The customer supplies finished toys to a large toy manufacturer, which reopens the price every year. They need a toy tank that a child drives from a phone, seeing and hearing through its camera. They expect 60,000 a year. We should aim for 24 US dollars ex works, without cells. Bought parts should have second sources, so that there is something to bargain with later.

It runs indoors, on hard floors and short carpet, in household dust. It should reach 0.3 m/s, turn on the spot and cross a 4 mm door strip. It will hit chair legs at full speed, and a child may lean on any one wheel with 100 N. Ready to drive, it has to fit a carton of 300 x 240 x 220 mm inside and weigh no more than 1.2 kg with cells.

The customer packs six AA cells with each toy (IEC LR6, up to 14.5 mm across and 50.5 mm long), so the supply is 9 V. They must last 2.5 hours in light use, with lamps off and driving a third of the time. Steady driving with every lamp lit may take 6 W. The cell compartment may open only with a tool and must shed no loose fastener. A cell put in backward must do no harm.

The phone link is 802.11 b/g and should hold over 25 m in a home. The picture is at least 320 x 240 at 20 frames a second, with sound, and must also work in a dark room. The child must be able to aim the camera up and down over 25 degrees, and it must stay there while the toy drives. No wire may show outside.

We mould plastics, press sheet, mill, turn and assemble here. Our suppliers cover die castings, rubber, springs, extrusions, headed and hobbed parts, blow mouldings, printed boards, glass and packaging.

# The design

**Turning on the spot**

A tracked toy works hardest when it turns, because both tracks scrub sideways. I take the brief's 1.2 kg and a rubber friction of 0.8, which gives 9.4 N sideways. With the weight mostly under the end wheels, that force acts at half the wheelbase. The carton allows a long, narrow vehicle or a short, wide one. With 150 mm wheelbase and 150 mm between tracks, each track must push 9.4 x 75 / 150 = 4.7 N. With 100 mm and 240 mm it is 9.4 x 50 / 240 = 2.0 N. I choose the wide one: 265 mm over the body, tracks 240 mm apart, and two wheels to each track, the rear one driven.

The track's pitch radius is 33 mm, so a turn needs 2.0 x 33 = 66 N mm at each drive wheel. A speed of 0.3 m/s needs 87 rpm. A 280-size can motor is cheap and comes from many makers. At 9,500 rpm free it allows a ratio of up to 109:1, and I take 81:1. A worm would do this in one stage, but at about 40 % efficiency a running motor torque of 2 N mm gives only 2 x 81 x 0.4 = 65 N mm, with nothing to spare. Four spur stages at 66 % together give 107 N mm. The bridges limit each motor to 1 A, or 4.5 N mm, which makes 0.24 N·m at a held wheel. That is 7.3 N at the track, which slips on the floor at 4.7 N.

The gears have module 0.6, in steps of 10:30, 10:30, 12:36 and 12:36. At the current limit the last mesh carries 240 / 10.8 = 22 N. On 5 mm of face, with a form factor of 0.3 for the teeth, that is about 22 / (5 x 0.6 x 0.3) = 24 MPa. Acetal yields at about 60 MPa and moist nylon at about 40, so I mould the gears in acetal and nylon alternately; their fatigue life must be proved before release. Only the motor's pinion is brass, hobbed and pressed on. The case and its lid are ABS. They are symmetrical about the shaft plane, so one pair of moulds serves left and right.

The wheel's load comes in at the middle of the track, 20.3 mm outboard of the middle of the drive shaft's outer bush. With 100 N, a 4.94 mm shaft sees 100 x 20.3 / 11.8 = 172 MPa. C10C yields at about 300 MPa cold-drawn but only 180 annealed, so both shafts can be cold-headed from drawn wire with a hexagon for the wheel, and must not be annealed afterward. At this volume that saves turning them from hexagon bar. Ribs in both shells hold the gear case from below and above, so its two screws don't carry the load alone.

**Keeping the track on**

The track is natural rubber with teeth inside and bars outside, moulded round an endless polyester tape on its pitch line so that it keeps its pitch. Fixed axles would leave it slack or tight with every batch. The front axle therefore sits in an acetal slide with 5 mm of travel and a spring behind it. The spring is 6 mm compressed at 1.78 N/mm, which is 10.7 N. The wheel pulls 35 mm outboard of the spring and tries to twist the slide. A slide of length L locks at a friction of L / (2 x 35). At 44.5 mm that is 0.64, at 20 mm only 0.29. I give it the length by running a tail past the spring on the inboard side.

A wheel with flanges on both sides of the track would need side slides in its mould. I split it: the wheel has the teeth and the outer flange, and a ribbed drum, glued on inboard of the track, is the other flange. Both draw straight along the axle.

**Cells, motors and boards in one low tub**

The six cells could stand in two layers, but that would lift the boards and the weight. In one layer at 15 mm pitch they need a bay about 91 x 57 mm in the belly. The motors lie on either side of it with their flats level. Their tops are then at 43.7 mm, under the main board at 47 mm. The belly is 11 mm above the floor, well over the door strip.

Each cell stands between a spring of about 7 N and an embossed button. The button lies 0.4 mm behind a shoulder whose 6.4 mm notch passes only the cell's pip, so a reversed cell makes no contact. The plates are stamped from nickel-plated steel and held by barbs. The door hooks in by two tabs. Its M3 screw is necked and hangs in the door when undone, and it turns in a brass insert because it will be used often.

Body and roof are two ABS mouldings with 2.2 mm walls, parted at 51 mm. The lamps' axes lie in that seam, so the shells trap headlights and tail lenses without screws. The axle notches in the tub open upward, so both drives drop in from above. Eight screws from below close the shells; snaps would have to give way for service and yet hold when a wheel is leaned on.

**A camera that stays where it is put**

A servo for the tilt would add a motor, gears and a driver, and the brief only asks that the child can aim. At this price I let the hand do it. A half drum of 40 mm radius carries the camera and an 850 nm night lamp. It turns on two 10 mm trunnions. Clamping them between the plastic cheeks would lose its grip as the plastic creeps. Instead, a bought 10 x 2 O-ring sits on each trunnion, squeezed by 0.35 mm in a split, screwed bearing. With an estimated 42 N round each ring, they hold 2 x 42 x 5 x 0.8 = 336 N mm. The drum's weight asks about 7.5, and a finger at the lens, 44 mm out, needs 7.6 N. Ribs in the shells stop it 18 degrees down and 11 up.

Raw pictures of 320 x 240 at 25 frames a second are 3.8 MB/s, more than a full-speed USB port carries. I buy a camera that compresses them itself, to about 0.3 MB/s. The radio is a bought USB module under the roof. An antenna inside would lie close over motors and cells, so I put a rod antenna on the roof, its tip at 196 mm. A child can fall on it, and a stiff rod would stab. I therefore buy a soft one, of TPE round a thin stranded lead, with only its foot and stud of brass. With the TPE taken at 4 MPa, a rod 9.2 mm across and 105 mm long gives way under 9.87 x 4 x 352 / (4 x 105 x 105) = 0.3 N on its tip. It bends flat and springs back, which may cost some range.

**Leads, assembly and service**

The other boards, the motors and the lamps plug into the main board. The battery's leads take the outer ways of a three-way plug. A two-way plug would also fit a motor's socket, where it can short the cells through the bridge and overheat them. This one is 8.5 mm long, and a motor's socket has room for 6 mm. A small belly board holds the power switch and the reset button. Motor leads stay with the tub, and those of the roof lie in loose coils, so the roof can lie behind the tub while it is plugged in.

Contacts, belly board and microphone go in first, then the gearboxes, slides and main board, then the nose with its camera, the lamps and the roof. After that, two wheels are put into each track, get their drums, and are pushed onto both hexagons together. Lead-ins in the hubs draw the front axle back against its spring. For service, two caps and two screws free a track with both its wheels. The main board reaches over the motors' ends, so a gearbox lifts out only with track, roof and main board off, after two more screws.

**Against the brief**

- Carton: met, 265 x 215 x 196 mm.
- Mass: met by my estimate, 1.04 kg with cells.
- Speed: 0.41 m/s with the motor running free; to be tested under load.
- Turning, carpet and door strip: to be tested.
- 100 N on a wheel: 172 MPa in the drive shaft, against about 300; to be tested for the plastic round it.
- Chair legs: to be tested. The nose cup hits a wall first, so a gusset backs each of the two tub bosses that hold it.
- 6 W: motors 2.4, electronics 2.7, lamps 0.7, in all 5.8 W; to be tested, with little margin. If it runs over, the lamps' currents must come down.
- 2.5 hours: about 10 Wh / 3.5 W = 2.9 h; to be tested.
- Cell compartment and reversed cells: met.
- Largest cells: met, 14.5 mm at 15 mm pitch, and 50.5 mm leaves the spring 4.8 mm.
- Radio range and the picture in the dark: to be tested. The camera must be ordered without an infrared filter, or it won't see the night lamp.
- Picture and sound: the camera gives 320 x 240 at 25 frames; the link and the sound are to be tested.
- Camera aim: met, 29 degrees. Its hold while driving is to be tested.
- Hidden wires: met, all leads run inside the shells or the antenna.
- Second sources: met for motor, bushes, pins, clips, rings and plugs, which are common sizes; still to be found for the camera, the radio, the boards' chips, the soft antenna and the track's tape.
- Price: not costed; it must be, against the 24 dollars, before moulds are ordered. The hand tilt, the shared gear case and the headed shafts serve it.

I accept some weak spots. Steady driving with all lamps on empties the cells in about 75 minutes. There are no encoders, so the child corrects a drift. Household dust I don't accept yet: the bearings have no seals against it. A gearbox and a slide must run in dust first, and if they wear, room must be made for felt seals.

design.py (build123d, millimetres) builds the pieces and their assembly, and ends with product, the parts list, where each made piece names the folder of its shop programs. Its other words: bodies: what moves as one, the first standing still; joins: how the copies of a body hold; joints: a tree, each at 0 in the pose drawn; stops: copies that meet at the end of a range; couples: gears, screws, belts and cables; rolls: how it runs on the floor; springs: their two ends; cables: drawn only; order: each copy with the way it comes from, and how far; show: about six seconds of the product at work; along: threaded on before the wire is fixed; yearly: how many are made in a year; spec: the ratings, loads, sizes and flows of such a product; turn: leaves its place by turning; drives: what moves each axis; tools: tool points with their payload. Part 1 of 3:

FILE: design.py
"""Wi-Fi camera tank: two tracks, two geared motors, a hand-tilted camera with a night lamp, six AA cells.

x runs to the vehicle's left, the nose points to -y, the floor is z = 0.
"""
import math
from functools import cache

from build123d import *


# ---------------------------------------------------------------- moulding
WALL = 2.2
RIB = 1.4
DRAFT = 0.6  # degrees, on ribs, bosses and bores
LEAN = math.tan(math.radians(DRAFT))
SHUT_OFF = 3  # degrees, on edges along which a mould's halves shut on each other
SHUT_LEAN = math.tan(math.radians(SHUT_OFF))
INSIDE_R, ROOT_R = WALL / 2, WALL / 4  # where two walls meet, and at the root of a rib
ROOF_RIB, ROOF_LEAN = 0.9, math.tan(math.radians(0.5))  # tall ribs under the polished roof, thin so that it doesn't sink
PLAY = 0.2  # between mouldings
GRIP = 0.05  # interference that centres a part in plastic; a shoulder, flat or ring holds it
SLIP = 0.06  # a side, where a moulded seat takes a part that doesn't move in it
SEAT_LAND = 2.8  # the part of a seat that has no draft
# Tapping screws: shank, length, head, head height, pilot hole, clearance hole, boss
SCREW = dict(d=2.6, length=8, head=4.9, high=2.16, pilot=2.08, clear=2.9, boss=5.2)
SMALL_SCREW = dict(d=2.2, length=6.5, head=4.2, high=1.83, pilot=1.76, clear=2.4, boss=4.4)

# ---------------------------------------------------------------- skin
HALF_WIDTH = 132.5
SEAM_Z = 51
SEAM_GAP = 0.6
LIP_Z = 53  # top of the tub's lip
BELLY_Z = 11
FLOOR_Z = BELLY_Z + WALL
TUB_HALF = 92
APRON_Z = 33.5
APRON_R = 8
APRON_ENDS = (-85.8, 84.3)  # y, at the seam, at which the aprons' returns end beside the wheels
EDGE_R = 1.5
SPINE_HALF = 24.5
NOSE_Y = -101.7
# Control points (y, z) of the side outlines, from the front seam backward: along the crest and the crease of the spine,
CREST = [(-104, 51), (-103.5, 72), (-96, 98), (-72, 114.5), (-46, 118), (0, 112), (42, 103), (82, 91.5), (104, 76)]
CREASE = [(NOSE_Y, 51), (-101.2, 68), (-93, 92), (-70, 108.5), (-45, 112), (0, 106.5), (42, 98.5), (80, 87.5), (100, 74)]
# and of the deck at each x. Its first four points count y from the front seam.
DECK = {
    24.5: [(0, 51), (0.5, 64), (8, 87), (31, 104), (-50, 105.5), (0, 99), (45, 90.5), (72, 84.5), (95, 72)],
    44: [(0, 51), (0.5, 63), (8, 83), (30, 99.5), (-51, 100.5), (0, 95), (46, 88.5), (71, 84.5), (92, 72)],
    69: [(0, 51), (0.5, 61), (8, 77), (28, 92), (-53, 93), (0, 90), (49, 86.5), (70, 84.5), (89, 72)],
    96: [(0, 51), (0.5, 59), (7.5, 71.5), (25, 83.5), (-55, 84), (0, 84.5), (52, 85), (68, 84.5), (86, 72)],
    112: [(0, 51), (0.5, 58), (7, 70), (24, 81.5), (-56, 82), (0, 83.5), (54, 85), (67, 84.5), (85, 72)],
    136: [(0, 51), (0.5, 58), (7, 69.5), (22.5, 80), (-56, 80.5), (0, 82.5), (54, 85), (67, 84.5), (84, 72)],
}
# The tub curls under from the seam: (inward, z)
BOW = [(0, 54), (0.4, 44), (3.5, 31), (14, 18.5), (32, BELLY_Z), (46, BELLY_Z)]
APRON_CURL, APRON_X = 0.35, 108  # past this x the aprons stand before the tracks, and keep only this share of the bow's curl
STERN = [(0, 54), (0.4, 44), (3, 30), (11, 17), (25, BELLY_Z), (36, BELLY_Z)]
STATIONS = [24.5, 26.5, 29, 32, 36, 41, 48, 58, 70, 83, 96, 109, 122, 135]
CHIN_STATIONS = [4, 8, 12, 15.5, 18.5, 21.5]
ARCH = [(-85.7, 50), (-85, 57), (-78, 66), (-66, 71), (-54, 71.3), (50, 75), (62, 75), (78, 65), (84, 55), (84.3, 50)]
WELLS = [(41, -81, 70), (85.5, -76.5, 60), (41, 84, 62), (85.5, 77, 63)]  # x, y, top of the tower
WELL_D = 5.2
WELL_FLOOR = 2

# ---------------------------------------------------------------- nose and lamps
CUP_LOW_Z, CUP_HIGH_Z = 52.5, 80.7  # centres of the oval's two ends
CUP_LOW_R, CUP_HIGH_R = 23.3, 23
CUP_RIM = [(-101.6, 27), (-102.4, 52), (-100.8, 70), (-96.6, 86), (-91.3, 97), (-85.2, 105.5)]  # (y, z) of its front edge
CUP_LIP, CUP_WALL, CUP_STEP, CUP_DRAFT = 1.3, 2.4, 6, 0.9
PIVOT_Y, PIVOT_Z = -45, 63
DRUM_R, DRUM_HALF, DRUM_WALL = 40, 20.7, 2
TRUNNION_D, TRUNNION_CORE = 10, 6.4
# Each 10 x 2 O-ring is squeezed 17 % between its trunnion and a screwed bearing, with 42 N all round. Both hold 340 N mm, which is 8 N
# of a finger at the lens; the drum's weight asks 7.5
RING_CORD, RING_SQUEEZE, GROOVE_WIDE = 2, 0.35, 2.8
GROOVE_R = TRUNNION_D / 2 + RING_CORD - RING_SQUEEZE
CHEEK_X, CHEEK_HALF = 21.9, 14.4  # inner face and half the height of the cup's cheeks
BEARING_WIDE, BEARING_R = 7, GROOVE_R + 2
BEARING_X, TRUNNION_X = CHEEK_X + BEARING_WIDE / 2, CHEEK_X + BEARING_WIDE
CAP_SCREW_Z, CAP_FLANGE, CAP_BOSS = 11.5, 2.4, 8.6
CAP_EAR = dict(y=16.7, z=-15, thick=2.4)  # where a pivot cap is screwed to the tub, from the pivot
TILT, TILT_RANGE = 7, (-25, 4)  # the lens looks up by TILT as drawn
RING_Y = -44
LENS_RING_D, LENS_D = 23, 14
NIGHT_RING_D = 17.6
NIGHT_AT = (8, 17.6)
NIGHT_LED_Y = -28.2
NIGHT_BOARD = (22, 12, 1)
NIGHT_BOARD_Y = -25.7
NIGHT_SCREW_X = -10  # from the lamp
CAMERA_BOARD = (30, 22, 1.6)
CAMERA_BOARD_Y = -21
CAMERA_SCREW_X = 11
HEADLIGHT = dict(x=74, y=-82, way=-1, r=15.3, length=18.3, led=10)  # y: the end inside the shell
TAIL_LIGHT = dict(x=62, y=84, way=1, r=11, length=17.5, led=5)
LAMP_LUG = (8, 3.2, 1.8)  # wide, high, thick
LED_LENGTH = {3: 5.2, 5: 8.6, 8: 13.8, 10: 17.2}
LED_PITCH = 2.54
STATUS_AT = (9, 33, 102.2)  # x, y, seat of the flange
ANTENNA_AT = (-61, 4.5, 91)
ANTENNA_LENGTH = 105
ANTENNA_STUD, ANTENNA_STUD_LENGTH, ANTENNA_PAD, ANTENNA_PAD_D = 5, 11, 3.5, 16
RADIO = (22, 42, 1.2)
RADIO_Z, RADIO_SCREW_Y = 98.3, 17.5

# ---------------------------------------------------------------- wheels and tracks
AXLE_Z = 34.5
TRACK_X, TRACK_WIDTH = 120, 12
TRACK_PITCH_R = 33
WHEEL_TEETH, TRACK_TEETH = 30, 59
TRACK_PITCH = 2 * math.pi * TRACK_PITCH_R / WHEEL_TEETH
AXLE_Y = TRACK_PITCH * (TRACK_TEETH - WHEEL_TEETH) / 4  # half the wheelbase of 100
SEAT_R, SEAT_ROOT_R, SEAT_HALF = 32.2, 30.3, 6.3
BAND_R, TOOTH_R = 33.7, 30.5
CORD_WIDE, CORD_THICK = 8, 0.3  # the track's cord lies on the pitch line: 15 N stretch it by 0.3 %
CORD_NOSE = 0.6  # between the teeth, the mould's core carries it on noses this wide
RIM_R, RIM_Z, HUB_Z = 32.8, 8.5, 11
BARREL_R = 28.5
SPOKES, SPOKE_BACK = 5, 2.5
HUB_D, HUB_ROOT_R, WHEEL_INSIDE_R = 10.8, 0.7, 0.9  # the hub, its root behind the spokes, and the floors of its pockets
SPOKE_HOLE_R, SPOKE_HOLE_D = 22.5, 1.2
SPIGOT_R, SPIGOT_LENGTH = 30, 3
WHEEL_DRUM_R, WHEEL_DRUM_LENGTH, WHEEL_DRUM_BAND, WHEEL_RIBS = 33.1, 15.7, 3.2, 90
CAP_D, CAP_BORE, CAP_SINK, CAP_GRIP = 9.5, 8, 0.8, 0.4
FRONT_TURN, REAR_TURN = 96, 186
HEX_AF, HEX_LENGTH, HEX_X = 6, 9, 104  # the shafts' heads
HUB_FLOOR, HEX_LEAD_IN, HEX_RELIEF_R = 2, 1.2, 0.6
WHEEL_SCREW = dict(d=2.5, length=6, head=5, high=2.1)
TAP_DEPTH, TAP_DRILL, TAP_DRILL_DEPTH = 5, 2.05, 6.5
SHAFT_FIT = 0.06  # both shafts are this much under the bores of the ISO 2795 bushes
SHAFT_BORE, JOURNAL_BORE = 5, 3
SHAFT_D, JOURNAL_D = SHAFT_BORE - SHAFT_FIT, JOURNAL_BORE - SHAFT_FIT
SHAFT_END_X, CLIP_X, STEP_X, STEP_CONE = 59.5, 61.2, 66.6, 1.7  # they step down only at the inner bearing, where they hardly bend

# ---------------------------------------------------------------- gearbox
MODULE, SHIFT, BACKLASH = 0.6, 0.35, 0.12
# Each mesh from the motor outward: teeth of pinion and wheel, x of the wheel's inner face, its width. In all 81:1.
MESHES = [(10, 30, 67, 3), (10, 30, 70.7, 3), (12, 36, 74.5, 3.6), (12, 36, 78.9, 5)]
PINION_OVER = 0.5  # a pinion is wider than its wheel
MOTOR_PINION_WIDE, MOTOR_PINION_BORE, BORE_CHAMFER = MESHES[0][3] + 2 * PINION_OVER, 1.98, 0.3
OUTPUT_HUB_D, OUTPUT_HUB_X = 7.8, 88.7  # it reaches into the spout, so that the flats bear over a greater length
# y of the motor, the three gear pins and the drive shaft, from the drive shaft
GEAR_Y = [-sum(MODULE * (p + w) / 2 for p, w, _, _ in MESHES[k:]) for k in range(5)]
GEAR_RATIO = [math.prod(-w / p for p, w, _, _ in MESHES[k:]) for k in range(5)]
CASE_X, LID_X = 63.5, 85  # the motor's seat, and the joint of case and lid
CASE_SIZE, CASE_MID, CASE_R = (85, 29.4), -24.6, 12
CASE_FLOOR, CASE_WALL, LID_WALL = 2, 1.6, 1.8
CASE_INSIDE_R = CASE_WALL / 2
CASE_SCREWS = [(-34.8, 11.6), (-34.8, -11.6), (14.6, 0)]
CASE_EARS, EAR_X, EAR_THICK = (-31, 11), 57.5, 2.4
PIN_D, PIN_LENGTH, PIN_X = 2, 22, 64.5
SPOUT_D, SPOUT_X = 12.4, 101.7  # the shaft's head stands 0.3 from the bush's flange
OUTER_BUSH = dict(bore=SHAFT_BORE, d=9, length=8, flange=13, thick=2)  # ISO 2795 sintered bushes
INNER_BUSH = dict(bore=JOURNAL_BORE, d=6, length=4, flange=9, thick=1.5)
SHAFT_FLATS = 4
CLIP = dict(groove=2.3, d=6, thick=0.6)  # DIN 6799
MOTOR = dict(d=24.2, flats=18.3, body=30.8, cap=6, tabs=3.5, shaft=2, shaft_length=10, boss=8, boss_high=2)  # 280 can
MOTOR_RPM, MOTOR_TORQUE, MOTOR_LIMIT_TORQUE, GEAR_EFFICIENCY = 9500, 0.002, 0.0045, 0.66  # the limit is the bridges' 1 A
CRADLE_LENGTH = 14
CASE_RIB_Y = (4, 46)  # where both shells hold the case between ribs

# ---------------------------------------------------------------- idler slides
SLIDE_X = (62, 89.6)
SLIDE_Y = (-17.5, 27)  # from the axle
SLIDE_SEAT, SLIDE_TAIL_X, SLIDE_TONGUE = 5, 71, 12  # behind the spring's seat only a tail runs on, inboard of the spring
SLIDE_WALL, SLIDE_CHEEK, TONGUE_THICK = 2.3, 0.3, 2
SLIDE_HALF, SLIDE_GAP = 6, 0.1  # it is greased, and has this gap to rails and cover
SLIDE_DROP = (SLIDE_X[1] - SLIDE_X[0] - 1) * LEAN  # what its draft takes from that half height at the inner rail
SLIDE_TUBE_D, SLIDE_BORE_PLAY = 9, 0.16
SLIDE_RANGE = (-1, 4)
SPRING = dict(wire=0.9, outer=8, coils=9, free=25, fitted=19)  # 10.7 N; the slide's friction leaves 7 at least for the track, which slips on the floor at 4
SPRING_X = 85
SPRING_Y = SLIDE_SEAT - AXLE_Y
RAMP_HIGH = 12  # the ramp that squeezes the spring as the slide is pushed down into its pocket
COVER_Z = AXLE_Z + SLIDE_HALF + SLIDE_GAP
COVER_AT, COVER_SCREW_Y, COVER_SIZE = (75, -47.1), 25.4, (29.2, 42)
COVER_RIB_Y = (-58, -38)  # where the upper shell backs the cover

# ---------------------------------------------------------------- battery bay
CELL_D, CELL_LENGTH, CELL_PITCH, CELLS = 14.3, 50.3, 15, 6  # IEC LR6 (AA)
CELL_Z, BAY_Y = 20.9, 16
CELL_Y = [BAY_Y + CELL_PITCH * (k - (CELLS - 1) / 2) for k in range(CELLS)]
CELL_PLUS = [(-1) ** (k + 1) for k in range(CELLS)]  # the side on which each cell has its plus
STRIP, BUTTON_D, BUTTON_HIGH = 0.4, 1.8, 1.3  # the contact plates and their embossed buttons
CELL_SPRING = dict(wire=0.5, outer=5.5, coils=4, free=10.5, fitted=5)  # 7 N, and 5 on the shortest LR6; it can close solid without a set
BAY_HALF = ((CELL_LENGTH + CELL_SPRING["fitted"] + BUTTON_HIGH) / 2 + STRIP, 45.3)
BAY_TOP, BAY_WALL = 28.6, 2
# A plus button lies 0.4 behind a shoulder. Only a pip passes the shoulder's notch, so a reversed cell stays dead.
FLANGE_AT, PIP_NOTCH = (1.2, 2.1), 6.4
MARK_DEEP, MARK_X, MARK_SIZE = 0.4, 14, (6, 1.2)  # outlines of the cells in the bay's roof, with plus and minus
DOOR_HALF, DOOR_THICK = (BAY_HALF[0] + 3.5, BAY_HALF[1] + 2.3), 1.9
DOOR_TAB_X, DOOR_TAB = 15, (8, 3, 1.5)
DOOR_SCREW_Y, DOOR_EAR_D, DOOR_EAR_HIGH, DOOR_SINK = 69, 11, 4.5, 2.5
GATE_RELIEF = (0.7, 6)  # deep, wide: in the side of the door's recess, it clears the vestige of the door's gate
DOOR_WEB_Y = (39, 44.5)  # where the ear's two webs rise from the door
# The screw is driven once through the ear's tight hole, and then hangs in it by its neck.
DOOR_SCREW = dict(d=3, length=10, head=5.6, high=2.4, neck=2.2, neck_length=5, hole=2.5, clear=3.4)
INSERT = dict(d=4, length=4, boss=8)
INSERT_Z = BELLY_Z + DOOR_SINK + DOOR_SCREW["neck_length"] + INSERT["length"]
NAIL_NOTCH = dict(x=17, wide=10, long=4, deep=3.2)
CONTACT_Z = 13.1  # lower edge
CONTACT_HIGH = BAY_TOP - CONTACT_Z - 0.1
CONTACT_STEM, CONTACT_BARB, CONTACT_TAG, TAG_HOLE = 1.2, 0.5, (3, 7), 1.4  # a barb bites into the stem
TAG_HOLE_Y = CONTACT_HIGH + CONTACT_TAG[1] - 1.8

# ---------------------------------------------------------------- boards
BOARD_THICK, BOARD_CORNER = 1.6, 2
MAIN_BOARD, MAIN_AT, MAIN_SCREWS = (76, 80), (0, 17, 47), (22, 35)
# JST headers: pitch, length over the end pins, the body's edges from the pins, height, hole, pin
JST = {"XH": dict(pitch=2.5, more=4.9, edges=(-3.4, 2.35), high=7, hole=1, pin=0.64),
       "PH": dict(pitch=2, more=3.9, edges=(-2.8, 1.7), high=6, hole=0.75, pin=0.5)}
PLUG_PROUD = 2.5
# reference: series, ways, place on the main board, turn
SOCKETS = {
    "J1": ("XH", 3, (-31.5, 24), 90),  # battery: on the outer ways, with an empty one between, so that its plug fits no other socket
    "J2": ("XH", 2, (31.5, 10), 270),  # left motor
    "J3": ("XH", 2, (-31.5, 10), 90),  # right motor
    "J4": ("PH", 6, (0, -35), 180),  # camera and night lamp
    "J5": ("PH", 4, (32.5, -4), 270),  # radio
    "J6": ("PH", 5, (32.5, 24), 270),  # status lamps: a pair of ways each, and an empty one between, so that no other plug is like it
    "J7": ("PH", 2, (32.5, -28), 270),  # left headlight
    "J8": ("PH", 2, (-32.5, -28), 90),  # right headlight
    "J9": ("PH", 3, (0, 35), 0),  # tail lamps
    "J10": ("PH", 2, (32.5, -17), 270),  # microphone
    "J11": ("PH", 4, (-32.5, -12), 90),  # reset and service
}
BELLY_BOARD, BELLY_AT, BELLY_SCREW_Y = (24, 36), (-47, -36.5, 22.5), 14.3
SWITCH = dict(length=12.7, wide=6.9, high=8, lever=(4, 3, 4), travel=4, pitch=4.7, hole=1.6, y=-5.3)
RESET = dict(size=6, body=3.5, stem=3.5, high=9.5, pins=(6.5, 4.5), hole=1.1, travel=0.25, y=5)
SWITCH_SINK = 1.5
MIC_AT, MIC_D, MIC_HIGH, SOUND_HOLE = (47, -40), 6, 2.7, 3
SLEEVE_D, SLEEVE_HIGH, SLEEVE_LIP = 8.4, 4.5, 1
WIRE_FORKS = [(52, -66), (48, 70)]

ABOVE = (Align.CENTER, Align.CENTER, Align.MIN)
BELOW = (Align.CENTER, Align.CENTER, Align.MAX)


# ================================================================ plain features
def post(x, y, tip, root, d):
    """A boss or cored hole along z, d across at its tip, with draft."""
    high = abs(root - tip)
    return Solid.make_cone(d / 2, d / 2 + high * LEAN, high, Plane((x, y, tip), z_dir=(0, 0, root - tip)))


def bore(x, y, z0, z1, d):
    return Solid.make_cylinder(d / 2, abs(z1 - z0), Plane((x, y, min(z0, z1))))


def pilot(x, y, mouth, floor, screw):
    """A cored hole for a tapping screw. It narrows with depth."""
    return post(x, y, floor, mouth, screw["pilot"] - 2 * LEAN * abs(mouth - floor))


def seat(x, y, floor, mouth, d):
    """A cored hole that fits a pin or bush along its last SEAT_LAND, and opens with draft from there."""
    land = floor + math.copysign(SEAT_LAND, mouth - floor)
    return bore(x, y, floor, land, d).fuse(post(x, y, land, mouth, d))


def rib(x0, x1, y0, y1, tip, root, lean=LEAN):
    """A rib or pocket along z, x0 to x1 by y0 to y1 at its tip, with draft."""
    ends = [Wire.make_polygon([(min(x0, x1) - g, min(y0, y1) - g, z), (max(x0, x1) + g, min(y0, y1) - g, z),
                               (max(x0, x1) + g, max(y0, y1) + g, z), (min(x0, x1) - g, max(y0, y1) + g, z)])
            for z, g in ((tip, 0), (root, abs(root - tip) * lean))]
    return Solid.make_loft(ends, ruled=True)


def rounded(solid, r, open_z):
    """A pocket or boss with a radius on all its edges but those of its open end, which lies at open_z."""
    return solid.fillet(r, [e for e in solid.edges() if abs(e.center().Z - open_z) > 0.01])


def block(x0, x1, y0, y1, z0, z1):
    return Solid.make_box(abs(x1 - x0), abs(y1 - y0), abs(z1 - z0), Plane((min(x0, x1), min(y0, y1), min(z0, z1))))


def along_y(outline, y0, y1):
    """An (x, z) outline drawn out from y0 to y1."""
    return Solid.extrude(Face(Wire.make_polygon([(x, y0, z) for x, z in outline])), (0, y1 - y0, 0))


def along_x(outline, x0, x1):
    """A (y, z) outline drawn out from x0 to x1."""
    return Solid.extrude(Face(Wire.make_polygon([(x0, y, z) for y, z in outline])), (x1 - x0, 0, 0))


def turned(profile):
    """An (r, z) outline turned about z."""
    return Solid.revolve(Face(Wire.make_polygon([(r, 0, z) for r, z in profile])), 360, Axis.Z)


def both(solids):
    return [*solids, *(s.mirror(Plane.YZ) for s in solids)]


def polar(r, degrees):
    return r * math.cos(math.radians(degrees)), r * math.sin(math.radians(degrees))


# ================================================================ skin
def front_y(x):
    """The front seam in plan, without the nose."""
    return -96.5 + 6 * (x / HALF_WIDTH) ** 2


def tail_y(x):
    """The rear seam in plan: bowed, and fuller behind the spine"""
    return 99.5 - 9 * (x / HALF_WIDTH) ** 2 + 11.5 / (1 + (x / 32) ** 4)


def swell(r):
    """The hollow blend beside spine and chin: 1 at the crease, running out to 0."""
    return 3 / (1 + 2 * (r / SPINE_HALF) ** 9)


def mix(a, b, t):
    return a[0] + (b[0] - a[0]) * t, a[1] + (b[1] - a[1]) * t


def smooth(points, times):
    """Cuts the corners of a control polygon."""
    for _ in range(times):
        cuts = [mix(a, b, t) for a, b in zip(points[1:-2], points[2:-1]) for t in (0.25, 0.75)]
        points = [points[0], mix(*points[:2], 0.5), *cuts, mix(*points[-2:], 0.5), points[-1]]
    return points


def deck(x):
    """The deck's row at any x, on curves through the given rows that never overshoot them."""
    xs, rows = list(DECK), [[c for point in row for c in point] for row in DECK.values()]
    k = max(i for i in range(len(xs) - 1) if xs[i] <= x)
    rates = [[(b - a) / (xs[i + 1] - xs[i]) for a, b in zip(rows[i], rows[i + 1])] for i in range(len(xs) - 1)]
    slopes = [[2 * p * q / (p + q) if p * q > 0 else 0 for p, q in zip(rates[max(i - 1, 0)], rates[min(i, len(rates) - 1)])] for i in (k, k + 1)]
    h = xs[k + 1] - xs[k]
    t = (x - xs[k]) / h
    row = [(1 + 2 * t) * (1 - t) ** 2 * a + t * (1 - t) ** 2 * h * p + t * t * (3 - 2 * t) * b + t * t * (t - 1) * h * q
           for a, b, p, q in zip(rows[k], rows[k + 1], *slopes)]
    return [(y + front_y(x) * (i < 4), z) for i, (y, z) in enumerate(zip(row[::2], row[1::2]))]


def roof_line(x):
    if x <= SPINE_HALF:
        row = [mix(a, b, (x / SPINE_HALF) ** 2) for a, b in zip(CREST, CREASE)]
    else:
        row = [(d[0] + (c[0] - e[0]) * swell(x), d[1] + (c[1] - e[1]) * swell(x)) for d, c, e in zip(deck(x), CREASE, deck(SPINE_HALF))]
    return smooth(row + [(tail_y(x) - 0.5, 58), (tail_y(x), SEAM_Z)], 2)


def hull_line(x):
    def chin(y, z):
        share = min(swell(math.hypot(x, CUP_LOW_Z - z)), 1.6) * min(1, (z - BELLY_Z) / 8)
        return y + (NOSE_Y + (SEAM_Z - z) * 0.03 - y) * share, z

    curl = APRON_CURL + (1 - APRON_CURL) / (1 + (x / APRON_X) ** 14)
    bow = [chin(front_y(x) + y * curl, z) for y, z in smooth(BOW, 3)]
    stern = [(tail_y(x) - y, z) for y, z in smooth(STERN, 1)[::-1]]
    return bow + [(y, BELLY_Z) for y in (-44, -32, -10, 15, 38)] + stern


def inset(points, depth):
    near = [(points[max(k - 1, 0)], points[min(k + 1, len(points) - 1)]) for k in range(len(points))]
    return [(y + depth * (b[1] - a[1]) / math.dist(a, b), z - depth * (b[0] - a[0]) / math.dist(a, b)) for (y, z), (a, b) in zip(points, near)]


def section(x, points, depth=0, ends_z=None):
    """A closed outline across x. One that lies inside the skin also moves toward the middle, for the steep blends."""
    if ends_z:
        points = [(points[0][0], ends_z), *points[1:-1], (points[-1][0], ends_z)]
    x -= abs(depth) * 0.6 * max(-1, min(1, x / SPINE_HALF))
    spans = len(points) - 3
    curve = Edge.make_bspline([(x, y, z) for y, z in points], [0] * 3 + [k / spans for k in range(spans + 1)] + [1] * 3, 3)
    return Wire([curve, Edge.make_line(curve @ 1, curve @ 0)])


@cache
def roof_body(depth=0):
    """Spine and both wings as one solid, depth inside the skin."""
    def loft_through(xs):
        return Solid.make_loft([section(x, inset(roof_line(abs(x)), depth), depth, SEAM_Z - depth) for x in xs])

    return loft_through([SPINE_HALF * k / 3 for k in range(-3, 4)]).fuse(loft_through(STATIONS), loft_through([-x for x in STATIONS]))


@cache
def hull_body(depth=0):
    xs = CHIN_STATIONS + STATIONS
    return Solid.make_loft([section(x, inset(hull_line(abs(x)), -depth), depth, BOW[0][1] + depth) for x in [-x for x in xs[::-1]] + [0] + xs])


def roof_flanks(depth=0):
    """The upper shell seen from the front: its skirts lean in by 2 degrees."""
    low = SEAM_Z + SEAM_GAP / 2 - 2 * depth
    x0, x1 = (HALF_WIDTH - depth - (z - SEAM_Z) * math.tan(math.radians(2)) for z in (low, 125))
    return along_y([(-x0, low), (x0, low), (x1, 125), (-x1, 125)], -150, 150)


def hull_flanks():
    """The tub seen from the front: narrow between the wheels, full width at the aprons."""
    half = [(TUB_HALF - 0.3, 5), (TUB_HALF + 0.3, APRON_Z - 0.3), (HALF_WIDTH - 0.5, APRON_Z + 1.5), (HALF_WIDTH + 0.06, LIP_Z)]
    with BuildPart() as flanks:
        with BuildSketch(Plane.XZ) as outline:
            Polygon(*half, *[(-x, z) for x, z in half[::-1]], align=None)
            fillet(outline.vertices().filter_by_position(Axis.Y, APRON_Z - 1, APRON_Z + 2), APRON_R)
        extrude(amount=150, both=True)
    return flanks.part


def seam_plan(depth, z0, z1):
    """The seam in plan, depth inside the skin: the step of the lip joint."""
    xs = [-x for x in STATIONS[:0:-1]] + [-SPINE_HALF, -20, 0, 20, SPINE_HALF] + STATIONS[1:]
    front = [(x - math.copysign(0.6 * depth, x) * bool(x), front_y(x) + (NOSE_Y - front_y(x)) * min(swell(abs(x)), 1.3) + depth, z0) for x in xs]
    rear = [(x, tail_y(x) - depth, z0) for x in range(140, -141, -10)]
    outline = Wire([Edge.make_spline(front), Edge.make_line(front[-1], rear[0]), Edge.make_spline(rear), Edge.make_line(rear[-1], front[0])])
    return Solid.extrude(Face(outline), (0, 0, z1 - z0)) & block(depth - HALF_WIDTH, HALF_WIDTH - depth, -150, 150, z0 - 1, z1 + 1)


def oval(y, more):
    """The nose opening at y, larger by more. It is a little wider below, for draft."""
    low, high = CUP_LOW_R + more, CUP_HIGH_R + more
    return Wire([Edge.make_three_point_arc((-low, y, CUP_LOW_Z), (0, y, CUP_LOW_Z - low), (low, y, CUP_LOW_Z)),
                 Edge.make_line((low, y, CUP_LOW_Z), (high, y, CUP_HIGH_Z)),
                 Edge.make_three_point_arc((high, y, CUP_HIGH_Z), (0, y, CUP_HIGH_Z + high), (-high, y, CUP_HIGH_Z)),
                 Edge.make_line((-high, y, CUP_HIGH_Z), (-low, y, CUP_LOW_Z))])


def u_notch(plane, r, high, depth, stretch=0):
    """A round-ended notch that opens toward the plane's y, with draft, drawn out along its normal."""
    at, half, wide = plane.from_local_coords, stretch / 2 + r, stretch / 2 + r + high * 2 * LEAN
    edges = [Edge.make_three_point_arc(at((s * half, 0)), at((s * (stretch / 2 + r * 0.6), -r * 0.8)), at((s * stretch / 2, -r))) for s in (1, -1)]
    edges += [Edge.make_line(at((-stretch / 2, -r)), at((stretch / 2, -r)))] if stretch else []
    edges += Wire.make_polygon([at((half, 0)), at((wide, high)), at((-wide, high)), at((-half, 0))], close=False).edges()
    return Solid.extrude(Face(Wire(edges)), plane.z_dir * depth)


def lamp_notch(lamp, side):
    """Half of a lamp's opening, in the shell above (side 1) or below (-1) the seam."""
    plane = Plane((lamp["x"], lamp["y"] + 4 * lamp["way"], SEAM_Z), x_dir=(side * lamp["way"], 0, 0), z_dir=(0, lamp["way"], 0))
    return u_notch(plane, lamp["r"] + 0.1, 4, lamp["length"])


def lamp_ribs(lamp, side):
    """Two ribs that trap a lamp's lug, and a gusset behind them that takes a knock on the lamp"""
    wide, _, thick = LAMP_LUG
    plans = [(wide, -PLAY - RIB, -PLAY), (wide, thick + PLAY, thick + PLAY + RIB), (1.2, -11, -1)]
    return [rib(lamp["x"] - across / 2, lamp["x"] + across / 2, lamp["y"] + a * lamp["way"], lamp["y"] + b * lamp["way"],
                SEAM_Z + side * (lamp["r"] + 0.3), SEAM_Z + side * 42) for across, a, b in plans]


def drum_edge(tilt, side):
    """(y, z) of the camera drum's upper (side 1) or lower rear edge."""
    z, y = polar(side * (DRUM_R - 0.4), TILT + tilt)
    return PIVOT_Y + y, PIVOT_Z + z


# ================================================================ upper shell
AXLE_NOTCHES = [(AXLE_Y, SPOUT_D / 2 + 0.3, 0), (sum(SLIDE_RANGE) / 2 - AXLE_Y, SLIDE_TUBE_D / 2 + 0.5, SLIDE_RANGE[1] - SLIDE_RANGE[0])]


def roof_notches():
    """Openings in the upper shell that are open toward the seam."""
    arch = Solid.extrude(Face(section(HALF_WIDTH - 5, smooth(ARCH, 1))), (10, 0, 0))
    nose = Solid.extrude(Face(oval(-72, 0.35)), (0, -40, 0))
    return [nose, *both([arch, lamp_notch(HEADLIGHT, 1), lamp_notch(TAIL_LIGHT, 1)])]


def backing_ribs(out, root):
    """Ribs over a gear case and a slide's cover, which take the wheels' thrust when the vehicle is dropped or pressed down"""
    tips = [(y, AXLE_Z + CASE_SIZE[1] / 2) for y in CASE_RIB_Y] + [(y, COVER_Z + WALL) for y in COVER_RIB_Y]
    return [rib(80, out, y - ROOF_RIB / 2, y + ROOF_RIB / 2, z + PLAY, root, ROOF_LEAN) for y, z in tips]


def well_wall(y0, y1, tip, root):
    """A length of the wall between the inside and a wheel well"""
    return rib(TUB_HALF - 0.5 - ROOF_RIB, TUB_HALF - 0.5, y0, y1, tip, root, ROOF_LEAN)


def axle_tongues(root):
    """They close the tub's axle notches"""
    return [well_wall(y - r - run / 2 + PLAY, y + r + run / 2 - PLAY, AXLE_Z + r + 0.1, root) for y, r, run in AXLE_NOTCHES]


def roof_fittings():
    """Bosses, ribs and walls under the roof"""
    stop_y, stop_z = drum_edge(TILT_RANGE[1], 1)
    (x, y, z), pad = ANTENNA_AT, ANTENNA_PAD_D / 2
    pairs = [post(x0, y0, top - 1, 125, SCREW["boss"]) for x0, y0, top in WELLS]
    pairs += [well_wall(-100, 100, LIP_Z, 95), *axle_tongues(95), *backing_ribs(TUB_HALF - 1, 95)]
    pairs += lamp_ribs(HEADLIGHT, 1) + lamp_ribs(TAIL_LIGHT, 1)
    pairs += [rib(WELLS[k][0] - 0.6, WELLS[k][0] + 0.6, WELLS[k][1] - 7, WELLS[k][1] + 7, WELLS[k][2] + 3, 110) for k in (0, 2)]
    radio = [post(0, s * RADIO_SCREW_Y, RADIO_Z, 125, SCREW["boss"]) for s in (1, -1)]
    antenna = [post(x, y, z - ANTENNA_PAD, 110, 2 * pad)]
    antenna += [Location((x, y), 90 * k) * rib(pad - 0.5, pad + 14, -0.6, 0.6, z - 9, 110) for k in range(4)]
    nose = [rib(-0.55, 0.55, stop_y, stop_y + 14, stop_z - 3, 125),  # stops the camera's drum
            rib(-0.55, 0.55, PIVOT_Y - 23, PIVOT_Y - 16, CUP_HIGH_Z + CUP_HIGH_R + 0.8, 125)]  # keeps the cup's mouth down
    return both(pairs) + radio + antenna + nose


def roof_room():
    """The inside of the upper shell, rounded where the skirts meet the roof"""
    room = (roof_body(WALL) & roof_flanks(WALL)).solid()
    return room.fillet(INSIDE_R, [e for e in room.edges() if abs(e.center().X) > HALF_WIDTH - WALL - 3 and e.center().Z > SEAM_Z + 1])


def make_upper_shell():
    ax, ay, az = ANTENNA_AT
    with BuildPart() as shell:
        add(roof_body())
        add(roof_flanks(), mode=Mode.INTERSECT)
        fillet([e for e in shell.edges() if abs(e.center().X) > HALF_WIDTH - 3 and e.center().Z > SEAM_Z + 1], EDGE_R)
        add(post(ax, ay, az, az - 6, 11.5))  # seat of the antenna
        add(post(ax, ay, az, az + 6, 11.7), mode=Mode.SUBTRACT)
        add(roof_room().cut(*roof_fittings()), mode=Mode.SUBTRACT)
        add(seam_plan(1, SEAM_Z - 1, LIP_Z + PLAY), mode=Mode.SUBTRACT)
        add(roof_notches(), mode=Mode.SUBTRACT)
        add(both(axle_tongues(LIP_Z + 1) + backing_ribs(TUB_HALF - 2.6, LIP_Z + 1)))
        # the bosses are cored up to the roof, so that it doesn't sink over them
        mouths = [(s * x, y, top - 1) for x, y, top in WELLS for s in (1, -1)] + [(0, s * RADIO_SCREW_Y, RADIO_Z) for s in (1, -1)]
        add([pilot(x, y, z, z + 25, SCREW) & roof_body(WALL) for x, y, z in mouths], mode=Mode.SUBTRACT)
        add([*both([bore(*STATUS_AT[:2], 95, 115, 3 + 2 * SLIP), post(*STATUS_AT, 95, 4.4)]), bore(ax, ay, az - 5, az + 1, ANTENNA_STUD + PLAY)], mode=Mode.SUBTRACT)
    return shell.part


# ================================================================ tub
def apron_gap(x0, x1, low):
    """The opening between the front and the rear apron, down to low. Its ends lean by SHUT_OFF"""
    front, rear = ([(y + way * (SEAM_Z - z) * SHUT_LEAN, z) for z in (low, SEAM_Z + 5)] for y, way in zip(APRON_ENDS, (1, -1)))
    return along_x(front[::-1] + rear, x0, x1)


def tub_notches():
    """Openings in the tub that are open toward the seam."""
    nose = u_notch(Plane((0, -80, CUP_LOW_Z), x_dir=(1, 0, 0), z_dir=(0, -1, 0)), CUP_LOW_R + 0.35, 4, 32)
    arch = apron_gap(HALF_WIDTH - 4, HALF_WIDTH + 6, APRON_Z - 1.5)
    axles = [u_notch(Plane((TUB_HALF - 2.8, y, AXLE_Z), x_dir=(0, 1, 0), z_dir=(1, 0, 0)), r, 22, 5, run) for y, r, run in AXLE_NOTCHES]
    return [nose, *both([arch, lamp_notch(HEADLIGHT, -1), lamp_notch(TAIL_LIGHT, -1), *axles])]


def slide_pocket():
    """Guide of one idler slide, with the spring's seat and the cover's bosses"""
    x0, x1, r = SLIDE_X[0] - PLAY, TUB_HALF - 1, SPRING["outer"] / 2
    front, back = (SLIDE_Y[k] + SLIDE_RANGE[k] - AXLE_Y + gap for k, gap in enumerate((-SLIDE_GAP, SLIDE_GAP)))
    rail, spring_end = AXLE_Z - SLIDE_HALF - SLIDE_GAP, SPRING_Y + SPRING["fitted"]
    walls = [rib(x0 - RIB, x0, front - 0.5, -AXLE_Y - 5.5, COVER_Z, 5), rib(x0 - RIB, x0, 8.5 - AXLE_Y, back + 0.5, COVER_Z, 5),
             rib(x0 - RIB - 0.7, COVER_AT[0], front - 1.2, front, COVER_Z - 0.5, 5), rib(SPRING_X - 0.7, SPRING_X + 0.7, front - 4.5, front, COVER_Z - 0.5, 5),
             rib(x0 - RIB - 0.7, x1, back, back + 1.2, COVER_Z - 0.5, 5)]  # the last three are its stops
    walls += [rib(x0 - 0.5, x0 + 1.4, front - 0.5, back + 0.5, rail + SLIDE_DROP, 5), rib(SPRING_X - 0.6, SPRING_X + 0.6, front - 0.5, spring_end + 0.5, rail, 5)]
    # the spring's seat, a rest under its end, and the ramp
    top = AXLE_Z + r
    walls += [rib(SPRING_X - r - 0.5, x1, spring_end + 0.04, spring_end + RIB, top, 5), rib(SPRING_X - 0.8, SPRING_X + 0.8, spring_end - 4, spring_end + 0.5, AXLE_Z - r - PLAY, 5)]
    slope = along_x([(spring_end + 0.3, 0), (spring_end + 0.3, top), (back + 0.2, top + RAMP_HIGH), (back + 5, top + RAMP_HIGH), (back + 5, 0)], SPRING_X - r, SPRING_X + r)
    walls += [(rib(SPRING_X - 0.6, SPRING_X + 0.6, spring_end, back + 1, top + RAMP_HIGH + 1, 5) & slope).solid()]
    x, ys = COVER_AT[0], [COVER_AT[1] + s * COVER_SCREW_Y for s in (-1, 1)]
    walls += [rib(x - 2, x + 2, y, wall, COVER_Z - 0.5, 5) for y, wall in zip(ys, (front - 0.5, back + 0.5))]
    return walls + [post(x, y, COVER_Z, 5, SCREW["boss"]) for y in ys]


NOSE_BOSS = (BEARING_X, PIVOT_Y + CAP_EAR["y"], PIVOT_Z + CAP_EAR["z"] - CAP_EAR["thick"])
NOSE_GUSSET = 20  # its length


def nose_gusset():
    """Backs a boss of the nose cup, which meets a wall before the shells do. It runs into the main board's boss"""
    (x, y, top), root = NOSE_BOSS, BAY_TOP + BAY_WALL - 1
    slope = along_x([(y, root), (y, top), (y + SCREW["boss"] / 2 + PLAY, top), (y + NOSE_GUSSET, root)], x - 2 * RIB, x + RIB)
    return (rib(x - RIB, x, y, y + NOSE_GUSSET, top - PLAY, root) & slope).solid()


def ear_pocket(more, top, root):
    """The room of the door's ear and its webs, larger by more"""
    r = DOOR_EAR_D / 2 + more
    return [post(0, DOOR_SCREW_Y, top, root, 2 * r), rib(0.05 - r, r - 0.05, BAY_Y + BAY_HALF[1] - 1, DOOR_SCREW_Y, top, root)]


def nail_notch(more, root):
    """Lets a nail under the door's rear edge; larger by more"""
    x, half, edge = NAIL_NOTCH["x"], NAIL_NOTCH["wide"] / 2 + more, BAY_Y + DOOR_HALF[1]
    return rib(x - half, x + half, edge - 1.2, edge + NAIL_NOTCH["long"] + more, BELLY_Z + NAIL_NOTCH["deep"] + more, root)


@cache
def tub_fittings():
    """All that stands on the tub's floor"""
    (hx, hy), (bx, by, bz) = BAY_HALF, BELLY_AT
    roof, motor_y = BAY_TOP + BAY_WALL, AXLE_Y + GEAR_Y[0]
    motor_end = CASE_X - MOTOR["body"] - MOTOR["tabs"] / 2 - 0.15
    stop_y, stop_z = drum_edge(TILT_RANGE[0], -1)
    pairs = [post(x, y, top, 5, WELL_D + 3.2) for x, y, top in WELLS]
    pairs += [rib(x + 3, TUB_HALF - 1, y - 2.5, y + 2.5, LIP_Z - 1, 5) for x, y, _ in WELLS[1::2]]
    pairs += lamp_ribs(HEADLIGHT, -1) + lamp_ribs(TAIL_LIGHT, -1) + slide_pocket() + [post(*NOSE_BOSS, roof - 1, SCREW["boss"]), nose_gusset()]
    pairs += [post(EAR_X, AXLE_Y + y, AXLE_Z - EAR_THICK / 2, 5, SCREW["boss"]) for y in CASE_EARS]
    pairs += [rib(CASE_X + 2, TUB_HALF - 1, y - 0.6, y + 0.6, AXLE_Z - CASE_SIZE[1] / 2 - 0.1, 5) for y in CASE_RIB_Y]
    pairs += [rib(motor_end - long, motor_end, motor_y - half, motor_y + half, AXLE_Z + 4, 12) for long, half in ((1.8, 2.5), (6.5, 0.7))]
    pairs += [post(MAIN_SCREWS[0], MAIN_AT[1] + s * MAIN_SCREWS[1], MAIN_AT[2], roof - 1, SCREW["boss"]) for s in (1, -1)]
    pairs += [rib(x + s * 2, x + s * 4, y - 0.7, y + 0.7, 30, 5) for x, y in WIRE_FORKS for s in (1, -1)]
    ledge = BELLY_Z + 2 + WALL
    box = rib(-hx - BAY_WALL, hx + BAY_WALL, BAY_Y - hy - BAY_WALL, BAY_Y + hy + BAY_WALL, roof, 12).fuse(
        rib(-DOOR_HALF[0] - 2, DOOR_HALF[0] + 2, BAY_Y - DOOR_HALF[1] - 2, BAY_Y + DOOR_HALF[1] + 2, ledge, 12))
    box = box.fillet(BAY_WALL / 2, box.edges().filter_by_position(Axis.Z, ledge - 0.1, ledge + 0.1).filter_by(Axis.Y).sort_by(Axis.X)[1:3])
    bay = [box, *ear_pocket(2, BELLY_Z + DOOR_EAR_HIGH + 2, 12), post(0, DOOR_SCREW_Y, INSERT_Z, 12, INSERT["boss"]), nail_notch(1.8, 12),
           rib(-RIB / 2, RIB / 2, stop_y + 0.03, BAY_Y - hy - 1, stop_z + 3, 12)]
    belly = [post(bx, by + s * BELLY_SCREW_Y, bz, 5, SCREW["boss"]) for s in (1, -1)]
    belly += [rib(bx - 9, bx + 9, by + SWITCH["y"] - 5.5, by + SWITCH["y"] + 5.5, bz - SWITCH["high"] - PLAY, 12)]
    return both(pairs) + bay + belly + [post(*MIC_AT, FLOOR_Z + 5, 12, SLEEVE_D + 2.8)]

def contact_slots():
    """(side, y of the middle, cells) of each contact: the links join the cells in series, the two ends lie on the right."""
    links = [(1 - 2 * (k % 2), (CELL_Y[k] + CELL_Y[k + 1]) / 2, 2) for k in range(CELLS - 1)]
    return links + [(-1, CELL_Y[0], 1), (-1, CELL_Y[-1], 1)]


def polarity_flange(side, y):
    """A shoulder for a cell's plus end, with a notch for the pip"""
    near, far = (side * (BAY_HALF[0] - at) for at in FLANGE_AT)
    notch = u_notch(Plane((side * BAY_HALF[0], y, CELL_Z), x_dir=(0, side, 0), z_dir=(-side, 0, 0)), PIP_NOTCH / 2, 9, 4)
    return rib(near, far, y - CELL_PITCH / 2 + 1, y + CELL_PITCH / 2 - 1, CELL_Z + 0.5, BAY_TOP + 1) - notch


def polarity_mark(side, y):
    """A cell's outline, sunk into the bay's roof, in which plus and minus stand"""
    long, wide = MARK_SIZE
    top, x = BAY_TOP + MARK_DEEP, side * MARK_X
    field = block(-20, 20, y - 5, y + 5, BAY_TOP - 0.1, top).fuse(block(0, side * 22.5, y - 2, y + 2, BAY_TOP - 0.1, top))
    bars = [(x, long, wide), (x, wide, long), (-x, wide, long)]
    return field.cut(*[block(at - a / 2, at + a / 2, y - b / 2, y + b / 2, BAY_TOP - 1, top + 1) for at, a, b in bars])


def tub_recesses():
    """All that is sunk into the tub from below: screw wells, battery bay, switch and sound holes."""
    (hx, hy), (bx, by, _) = BAY_HALF, BELLY_AT
    wells = both([s for x, y, top in WELLS for s in (post(x, y, top - 1 - WELL_FLOOR, 5, WELL_D), bore(x, y, top - 4, top - 1, SCREW["clear"]))])
    # the bay, with dividers between the cells and T-ribs that hold the contacts
    ribs = [rib(-18, 18, y + CELL_PITCH / 2 - 0.6, y + CELL_PITCH / 2 + 0.6, BAY_TOP - 5, BAY_TOP + 1) for y in CELL_Y[:-1]]
    for s, y in sorted({(s, y + end * cells * CELL_PITCH / 2) for s, y, cells in contact_slots() for end in (1, -1)}):
        ribs += [rib(s * (hx - 1.6), s * (hx + 1), y - CONTACT_STEM / 2 + 0.15, y + CONTACT_STEM / 2 - 0.15, CONTACT_Z, BAY_TOP + 1),
                 rib(s * (hx - FLANGE_AT[1]), s * (hx - FLANGE_AT[0]), y - 1.8, y + 1.8, CONTACT_Z + 0.5, BAY_TOP + 1)]
    ribs += [polarity_flange(s, y) for s, y in zip(CELL_PLUS, CELL_Y)]
    room = rib(-hx, hx, BAY_Y - hy, BAY_Y + hy, BAY_TOP, 12)
    room = room.fillet(BAY_WALL / 2, room.edges().filter_by(Axis.X).group_by(Axis.Z)[-1])  # the contacts lie flat in the other two corners
    bay = [room.cut(*ribs), *(polarity_mark(s, y) for s, y in zip(CELL_PLUS, CELL_Y)),
           rib(-DOOR_HALF[0], DOOR_HALF[0], BAY_Y - DOOR_HALF[1], BAY_Y + DOOR_HALF[1], BELLY_Z + DOOR_THICK, 5), nail_notch(0, 5),
           *ear_pocket(PLAY, BELLY_Z + DOOR_EAR_HIGH, 5), bore(0, DOOR_SCREW_Y, BELLY_Z, INSERT_Z - INSERT["length"], DOOR_SCREW["clear"])]
    bay += [rib(hx + 1, DOOR_HALF[0] + GATE_RELIEF[0], BAY_Y - GATE_RELIEF[1] / 2, BAY_Y + GATE_RELIEF[1] / 2, BELLY_Z + DOOR_THICK, 5)]
    bay += both([rib(DOOR_TAB_X - DOOR_TAB[0] / 2 - 0.4, DOOR_TAB_X + DOOR_TAB[0] / 2 + 0.4, BAY_Y - DOOR_HALF[1] + 0.01, BAY_Y - hy + 0.5, FLOOR_Z + DOOR_TAB[2] + 0.6, 12)])
    bay += [block(-hx + 0.01, -hx + 1.1, y - CONTACT_TAG[0] / 2 - 0.3, y + CONTACT_TAG[0] / 2 + 0.3, BAY_TOP - 1, BAY_TOP + BAY_WALL) for y in (CELL_Y[0], CELL_Y[-1])]
    # power switch, reset button and microphone
    sy, slot = by + SWITCH["y"], (SWITCH["lever"][0] + SWITCH["travel"] + 1) / 2
    belly = [rib(bx - 7, bx + 7, sy - 3.6, sy + 3.6, BELLY_Z + SWITCH_SINK, 5), block(bx - slot, bx + slot, sy - 2, sy + 2, 12, 15),
             bore(bx, by + RESET["y"], 5, FLOOR_Z + 0.5, RESET["stem"] + 0.7), bore(*MIC_AT, 5, FLOOR_Z + 0.5, SOUND_HOLE)]
    return wells + bay + belly


def tub_pockets():
    """Pilot holes and seats that are cored from above"""
    bx, by, bz = BELLY_AT
    pairs = [bore(x, y, top - 1, top + 1, SCREW["boss"] + 2 * PLAY) for x, y, top in WELLS]
    pairs += [pilot(COVER_AT[0], COVER_AT[1] + s * COVER_SCREW_Y, COVER_Z, COVER_Z - 12, SCREW) for s in (1, -1)]
    pairs += [pilot(EAR_X, AXLE_Y + y, AXLE_Z - EAR_THICK / 2, AXLE_Z - 12, SCREW) for y in CASE_EARS]
    pairs += [pilot(MAIN_SCREWS[0], MAIN_AT[1] + s * MAIN_SCREWS[1], MAIN_AT[2], MAIN_AT[2] - 11, SCREW) for s in (1, -1)]
    pairs += [pilot(*NOSE_BOSS, NOSE_BOSS[2] - 11, SCREW)]
    edge = BAY_Y - DOOR_HALF[1]
    pairs += [block(DOOR_TAB_X - DOOR_TAB[0] / 2 - 0.6, DOOR_TAB_X + DOOR_TAB[0] / 2 + 0.6, edge - DOOR_TAB[1] - 1, edge + 0.1, FLOOR_Z + 0.02, FLOOR_Z + 2.6)]
    belly = [pilot(bx, by + s * BELLY_SCREW_Y, bz, FLOOR_Z + 0.5, SCREW) for s in (1, -1)]
    belly += [bore(0, DOOR_SCREW_Y, INSERT_Z - INSERT["length"], INSERT_Z + 1, INSERT["d"])]
    return both(pairs) + belly + [post(*MIC_AT, FLOOR_Z + 0.1, FLOOR_Z + 6, SLEEVE_D - 0.2)]


def tub_rooms():
    """The inside of the tub, less its fittings, and the two wheel wells. Side walls, long ribs and towers meet the floor with a radius"""
    inside = [(TUB_HALF - 2.5, 0), (TUB_HALF - 1.85, 60)]
    well = [(TUB_HALF + 0.7, 0), (HALF_WIDTH - WALL - 0.66, 0), (HALF_WIDTH - WALL + 0.1, 60), (TUB_HALF - 0.1, 60)]
    rooms = [(hull_body(WALL) & along_y(outline, -150, 150)).solid() for outline in (inside + [(-x, z) for x, z in inside[::-1]], well)]
    middle, left = (rounded(room, INSIDE_R, BOW[0][1] + WALL) for room in rooms)
    middle = middle.cut(*tub_fittings()).solid()
    floor = middle.faces().sort_by(SortBy.AREA)[-1]
    roots = [e for e in floor.edges() if DOOR_HALF[0] + 8 < abs(e.center().X) < TUB_HALF - 5 and e.length > (20 if e.is_closed else 13)]
    return [middle.fillet(ROOT_R, roots), *both([left])]


def make_tub():
    with BuildPart() as tub:
        add(hull_body())
        add(hull_flanks(), mode=Mode.INTERSECT)
        fillet([e for e in tub.edges() if e.geom_type == GeomType.BSPLINE and abs(e.center().X) > TUB_HALF - 2 and e.center().Z < LIP_Z - 1], EDGE_R)
        nose_face = [(-40, NOSE_Y + (SEAM_Z - z) * 0.03 - back, z) for z, back in ((20, 0), (60, 0), (60, 20), (20, 20))]
        add(Solid.extrude(Face(Wire.make_polygon(nose_face)), (80, 0, 0)), mode=Mode.SUBTRACT)
        add(tub_rooms(), mode=Mode.SUBTRACT)
        add(block(-150, 150, -150, 150, SEAM_Z - SEAM_GAP / 2, 60) - seam_plan(1 + PLAY, 45, 65), mode=Mode.SUBTRACT)
        add([s & block(-150, 150, -150, 150, LIP_Z, 100) for s in tub_fittings() if s.bounding_box().max.Z > LIP_Z + 0.1])  # what rises past the lip
        add(tub_notches(), mode=Mode.SUBTRACT)
        add(tub_recesses(), mode=Mode.SUBTRACT)
        add(tub_pockets(), mode=Mode.SUBTRACT)
    return tub.part


def make_battery_door():
    """Hooks in at the front by two tabs; a captive screw holds the rear by a tongue with two webs"""
    hx, hy = DOOR_HALF[0] - PLAY, DOOR_HALF[1] - PLAY
    wide, long, thick = DOOR_TAB
    ear_y, side, tab_z = DOOR_SCREW_Y - BAY_Y, DOOR_EAR_D / 2 - 0.05, WALL + PLAY
    with BuildPart() as door:
        with BuildSketch():
            RectangleRounded(2 * hx, 2 * hy, 1)
        extrude(amount=DOOR_THICK)
        add([rib(-side, side, hy - 1, ear_y, DOOR_THICK, 0), post(0, ear_y, DOOR_EAR_HIGH, 0, DOOR_EAR_D)])
        web = [(DOOR_WEB_Y[0], DOOR_THICK), (DOOR_WEB_Y[1], DOOR_EAR_HIGH), (ear_y, DOOR_EAR_HIGH), (ear_y, DOOR_THICK)]
        add(both([along_x(web, side - RIB, side)]))
        add([post(0, ear_y, DOOR_SINK, -1, DOOR_SCREW["head"] + 0.9), bore(0, ear_y, 0, 5, DOOR_SCREW["hole"])], mode=Mode.SUBTRACT)
        with BuildSketch(Plane.YZ.offset(DOOR_TAB_X - wide / 2)):
            Polygon((2 - hy, 1), (2 - hy, tab_z + thick), (0.5 - hy - long, tab_z + thick), (-hy - long, tab_z + 1), (-hy - long, tab_z + 0.4),
                    (1 - hy - long, tab_z), (-hy, tab_z), (-hy, 1), align=None)
        tab = extrude(amount=wide, dir=(1, 0, 0))
        mirror(tab, about=Plane.YZ)
        add(both([rib(13.4, 14.6, 5 - hy, hy - 5, CELL_Z - CELL_D / 2 - BELLY_Z - 0.05, 1)]))  # the cells lie on these
    return door.part


def contact_buttons(cells):
    return [(CELL_PITCH * (k - (cells - 1) / 2), CELL_Z - CONTACT_Z) for k in range(cells)]


def contact_width(cells):
    return cells * CELL_PITCH - CONTACT_STEM - 0.6


def contact_barb(cells, side):
    edge = contact_width(cells) / 2
    tip = edge + CONTACT_BARB
    return [(side * edge, CONTACT_HIGH - 3), (side * tip, CONTACT_HIGH - 3), (side * tip, CONTACT_HIGH - 2.4), (side * edge, CONTACT_HIGH - 0.8)]


def make_contact(cells):
    """A barbed plate with a button for each cell, which meets a plus or centres a minus's spring; a single one has a solder tag"""
    with BuildPart() as contact:
        with BuildSketch():
            Rectangle(contact_width(cells), CONTACT_HIGH, align=(Align.CENTER, Align.MIN))
            for side in (1, -1):
                Polygon(*contact_barb(cells, side)[::side], align=None)
            if cells == 1:
                with Locations((0, CONTACT_HIGH)):
                    Rectangle(*CONTACT_TAG, align=(Align.CENTER, Align.MIN))
                with Locations((0, TAG_HOLE_Y)):
                    Circle(TAG_HOLE / 2, mode=Mode.SUBTRACT)
        extrude(amount=STRIP)
        for z, mode in ((STRIP, Mode.ADD), (0, Mode.SUBTRACT)):
            with Locations(*[(x, y, z) for x, y in contact_buttons(cells)]):
                Cone(BUTTON_D / 2 + BUTTON_HIGH, BUTTON_D / 2, BUTTON_HIGH, align=ABOVE, mode=mode)
    return contact.part


def make_link_contact():
    return make_contact(2)


def make_end_contact():
    return make_contact(1)


def make_spring(size):
    with BuildPart() as spring:
        Cylinder(size["outer"] / 2, size["fitted"], align=ABOVE)
        Cylinder(size["outer"] / 2 - size["wire"], size["fitted"], align=ABOVE, mode=Mode.SUBTRACT)
    return spring.part


def make_cell_spring():
    return make_spring(CELL_SPRING)


# ================================================================ nose and lamps
def cup_front(back):
    """All that lies before the cup's front edge, which follows the nose; moved back by back. From the pivot."""
    edge = [(-40, y - PIVOT_Y + back, z - PIVOT_Z) for y, z in CUP_RIM]
    corners = [edge[-1], (-40, -80, edge[-1][2]), (-40, -80, edge[0][2]), edge[0]]
    return Solid.extrude(Face(Wire([Edge.make_spline(edge), *Wire.make_polygon(corners, close=False).edges()])), (80, 0, 0))


def cup_tube(front, back):
    """An oval funnel from before the nose to the pivot, larger than the cup's mouth by front and back. From the pivot."""
    return Solid.make_loft([oval(NOSE_Y - 3, front), oval(PIVOT_Y, back)], ruled=True).translate((0, -PIVOT_Y, -PIVOT_Z))


def bearing_bore(x):
    """A trunnion's bore with the groove of its friction ring, whose middle lies at x"""
    r, half = (TRUNNION_D + PLAY) / 2, GROOVE_WIDE / 2
    return Plane.YZ.offset(x) * turned([(0, -8), (r, -8), (r, -half), (GROOVE_R, -half), (GROOVE_R, half), (r, half), (r, 8), (0, 8)])


def bearing_half(x0, x1, way):
    """Half a bearing's ring, x0 to x1 wide, with the flange for its screws; it stands behind (way 1) or before the pivot"""
    ring = Solid.make_cylinder(BEARING_R, 80, Plane.YZ.offset(-40)).fuse(block(-40, 40, 0, way * CAP_FLANGE, -CHEEK_HALF, CHEEK_HALF))
    return (ring & facing_front(0, 0) * rib(x0, x1, -20, 20, -way * 10, 0)).solid()


def cup_relief():
    """What is cored out of the cup from behind: the drum's room, all but the two cheeks, their bearings and pilot holes"""
    behind = Solid.make_cylinder(DRUM_R + 0.6, 100, Plane.YZ.offset(-50)).fuse(block(-50, 50, -14, 10, -60, 60))
    ends = [(-deep, CHEEK_X - deep * LEAN, CHEEK_HALF + deep * SHUT_LEAN) for deep in (0, 50)]
    cheek = [Wire.make_polygon([(x, y, -half), (55, y, -half), (55, y, half), (x, y, half)]) for y, x, half in ends]
    pilots = [facing_front(BEARING_X, s * CAP_SCREW_Z) * pilot(0, 0, 0, CAP_BOSS - 1.8, SCREW) for s in (1, -1)]
    return behind.cut(*both([Solid.make_loft(cheek, ruled=True)])).fuse(*both([bearing_bore(BEARING_X), *pilots]))


def make_nose_cup():
    """The oval recess of the camera. Its origin is the camera's pivot."""
    grow = (PIVOT_Y - NOSE_Y + 3) * math.tan(math.radians(CUP_DRAFT))
    with BuildPart() as cup:
        add(cup_tube(-0.1, grow - 0.1))
        # the front halves of the drum's bearings
        bosses = [facing_front(BEARING_X, s * CAP_SCREW_Z) * post(0, 0, CAP_BOSS, 0, SCREW["boss"]) for s in (1, -1)]
        add(both([bearing_half(CHEEK_X + 1, TRUNNION_X, -1), *bosses]))
        add(cup_front(0), mode=Mode.SUBTRACT)
        add(cup_tube(-CUP_LIP, -CUP_LIP - grow) & cup_front(CUP_STEP), mode=Mode.SUBTRACT)
        add(cup_tube(-CUP_WALL, -CUP_WALL - grow), mode=Mode.SUBTRACT)
        add(cup_relief(), mode=Mode.SUBTRACT)
    return cup.part


def make_pivot_cap():
    """Shuts a bearing of the drum round its friction ring; its forked ear holds the nose to the tub. Its origin lies in the ring"""
    half, (y, z, thick) = BEARING_WIDE / 2 - 0.1, CAP_EAR.values()
    with BuildPart() as cap:
        add(bearing_half(-half, half, 1))
        add(facing_front(0, 0) * rib(0.1 - half, half - 0.1, z - thick + 0.05, z - 0.05, -y - 3.5, 0))
        add(block(0.1 - half, half - 0.1, 0, CAP_FLANGE, z - 1, 1 - CHEEK_HALF))
        add(u_notch(Plane((0, y, z - thick - 1)), SCREW["clear"] / 2, 5, thick + 2), mode=Mode.SUBTRACT)
        add([facing_front(0, s * CAP_SCREW_Z) * bore(0, 0, -CAP_FLANGE, 0, SCREW["clear"]) for s in (1, -1)], mode=Mode.SUBTRACT)
        add(bearing_bore(0), mode=Mode.SUBTRACT)
    return cap.part


def trunnion_core():
    return Plane.YZ * post(0, 0, DRUM_HALF + PLAY, TRUNNION_X, TRUNNION_CORE)
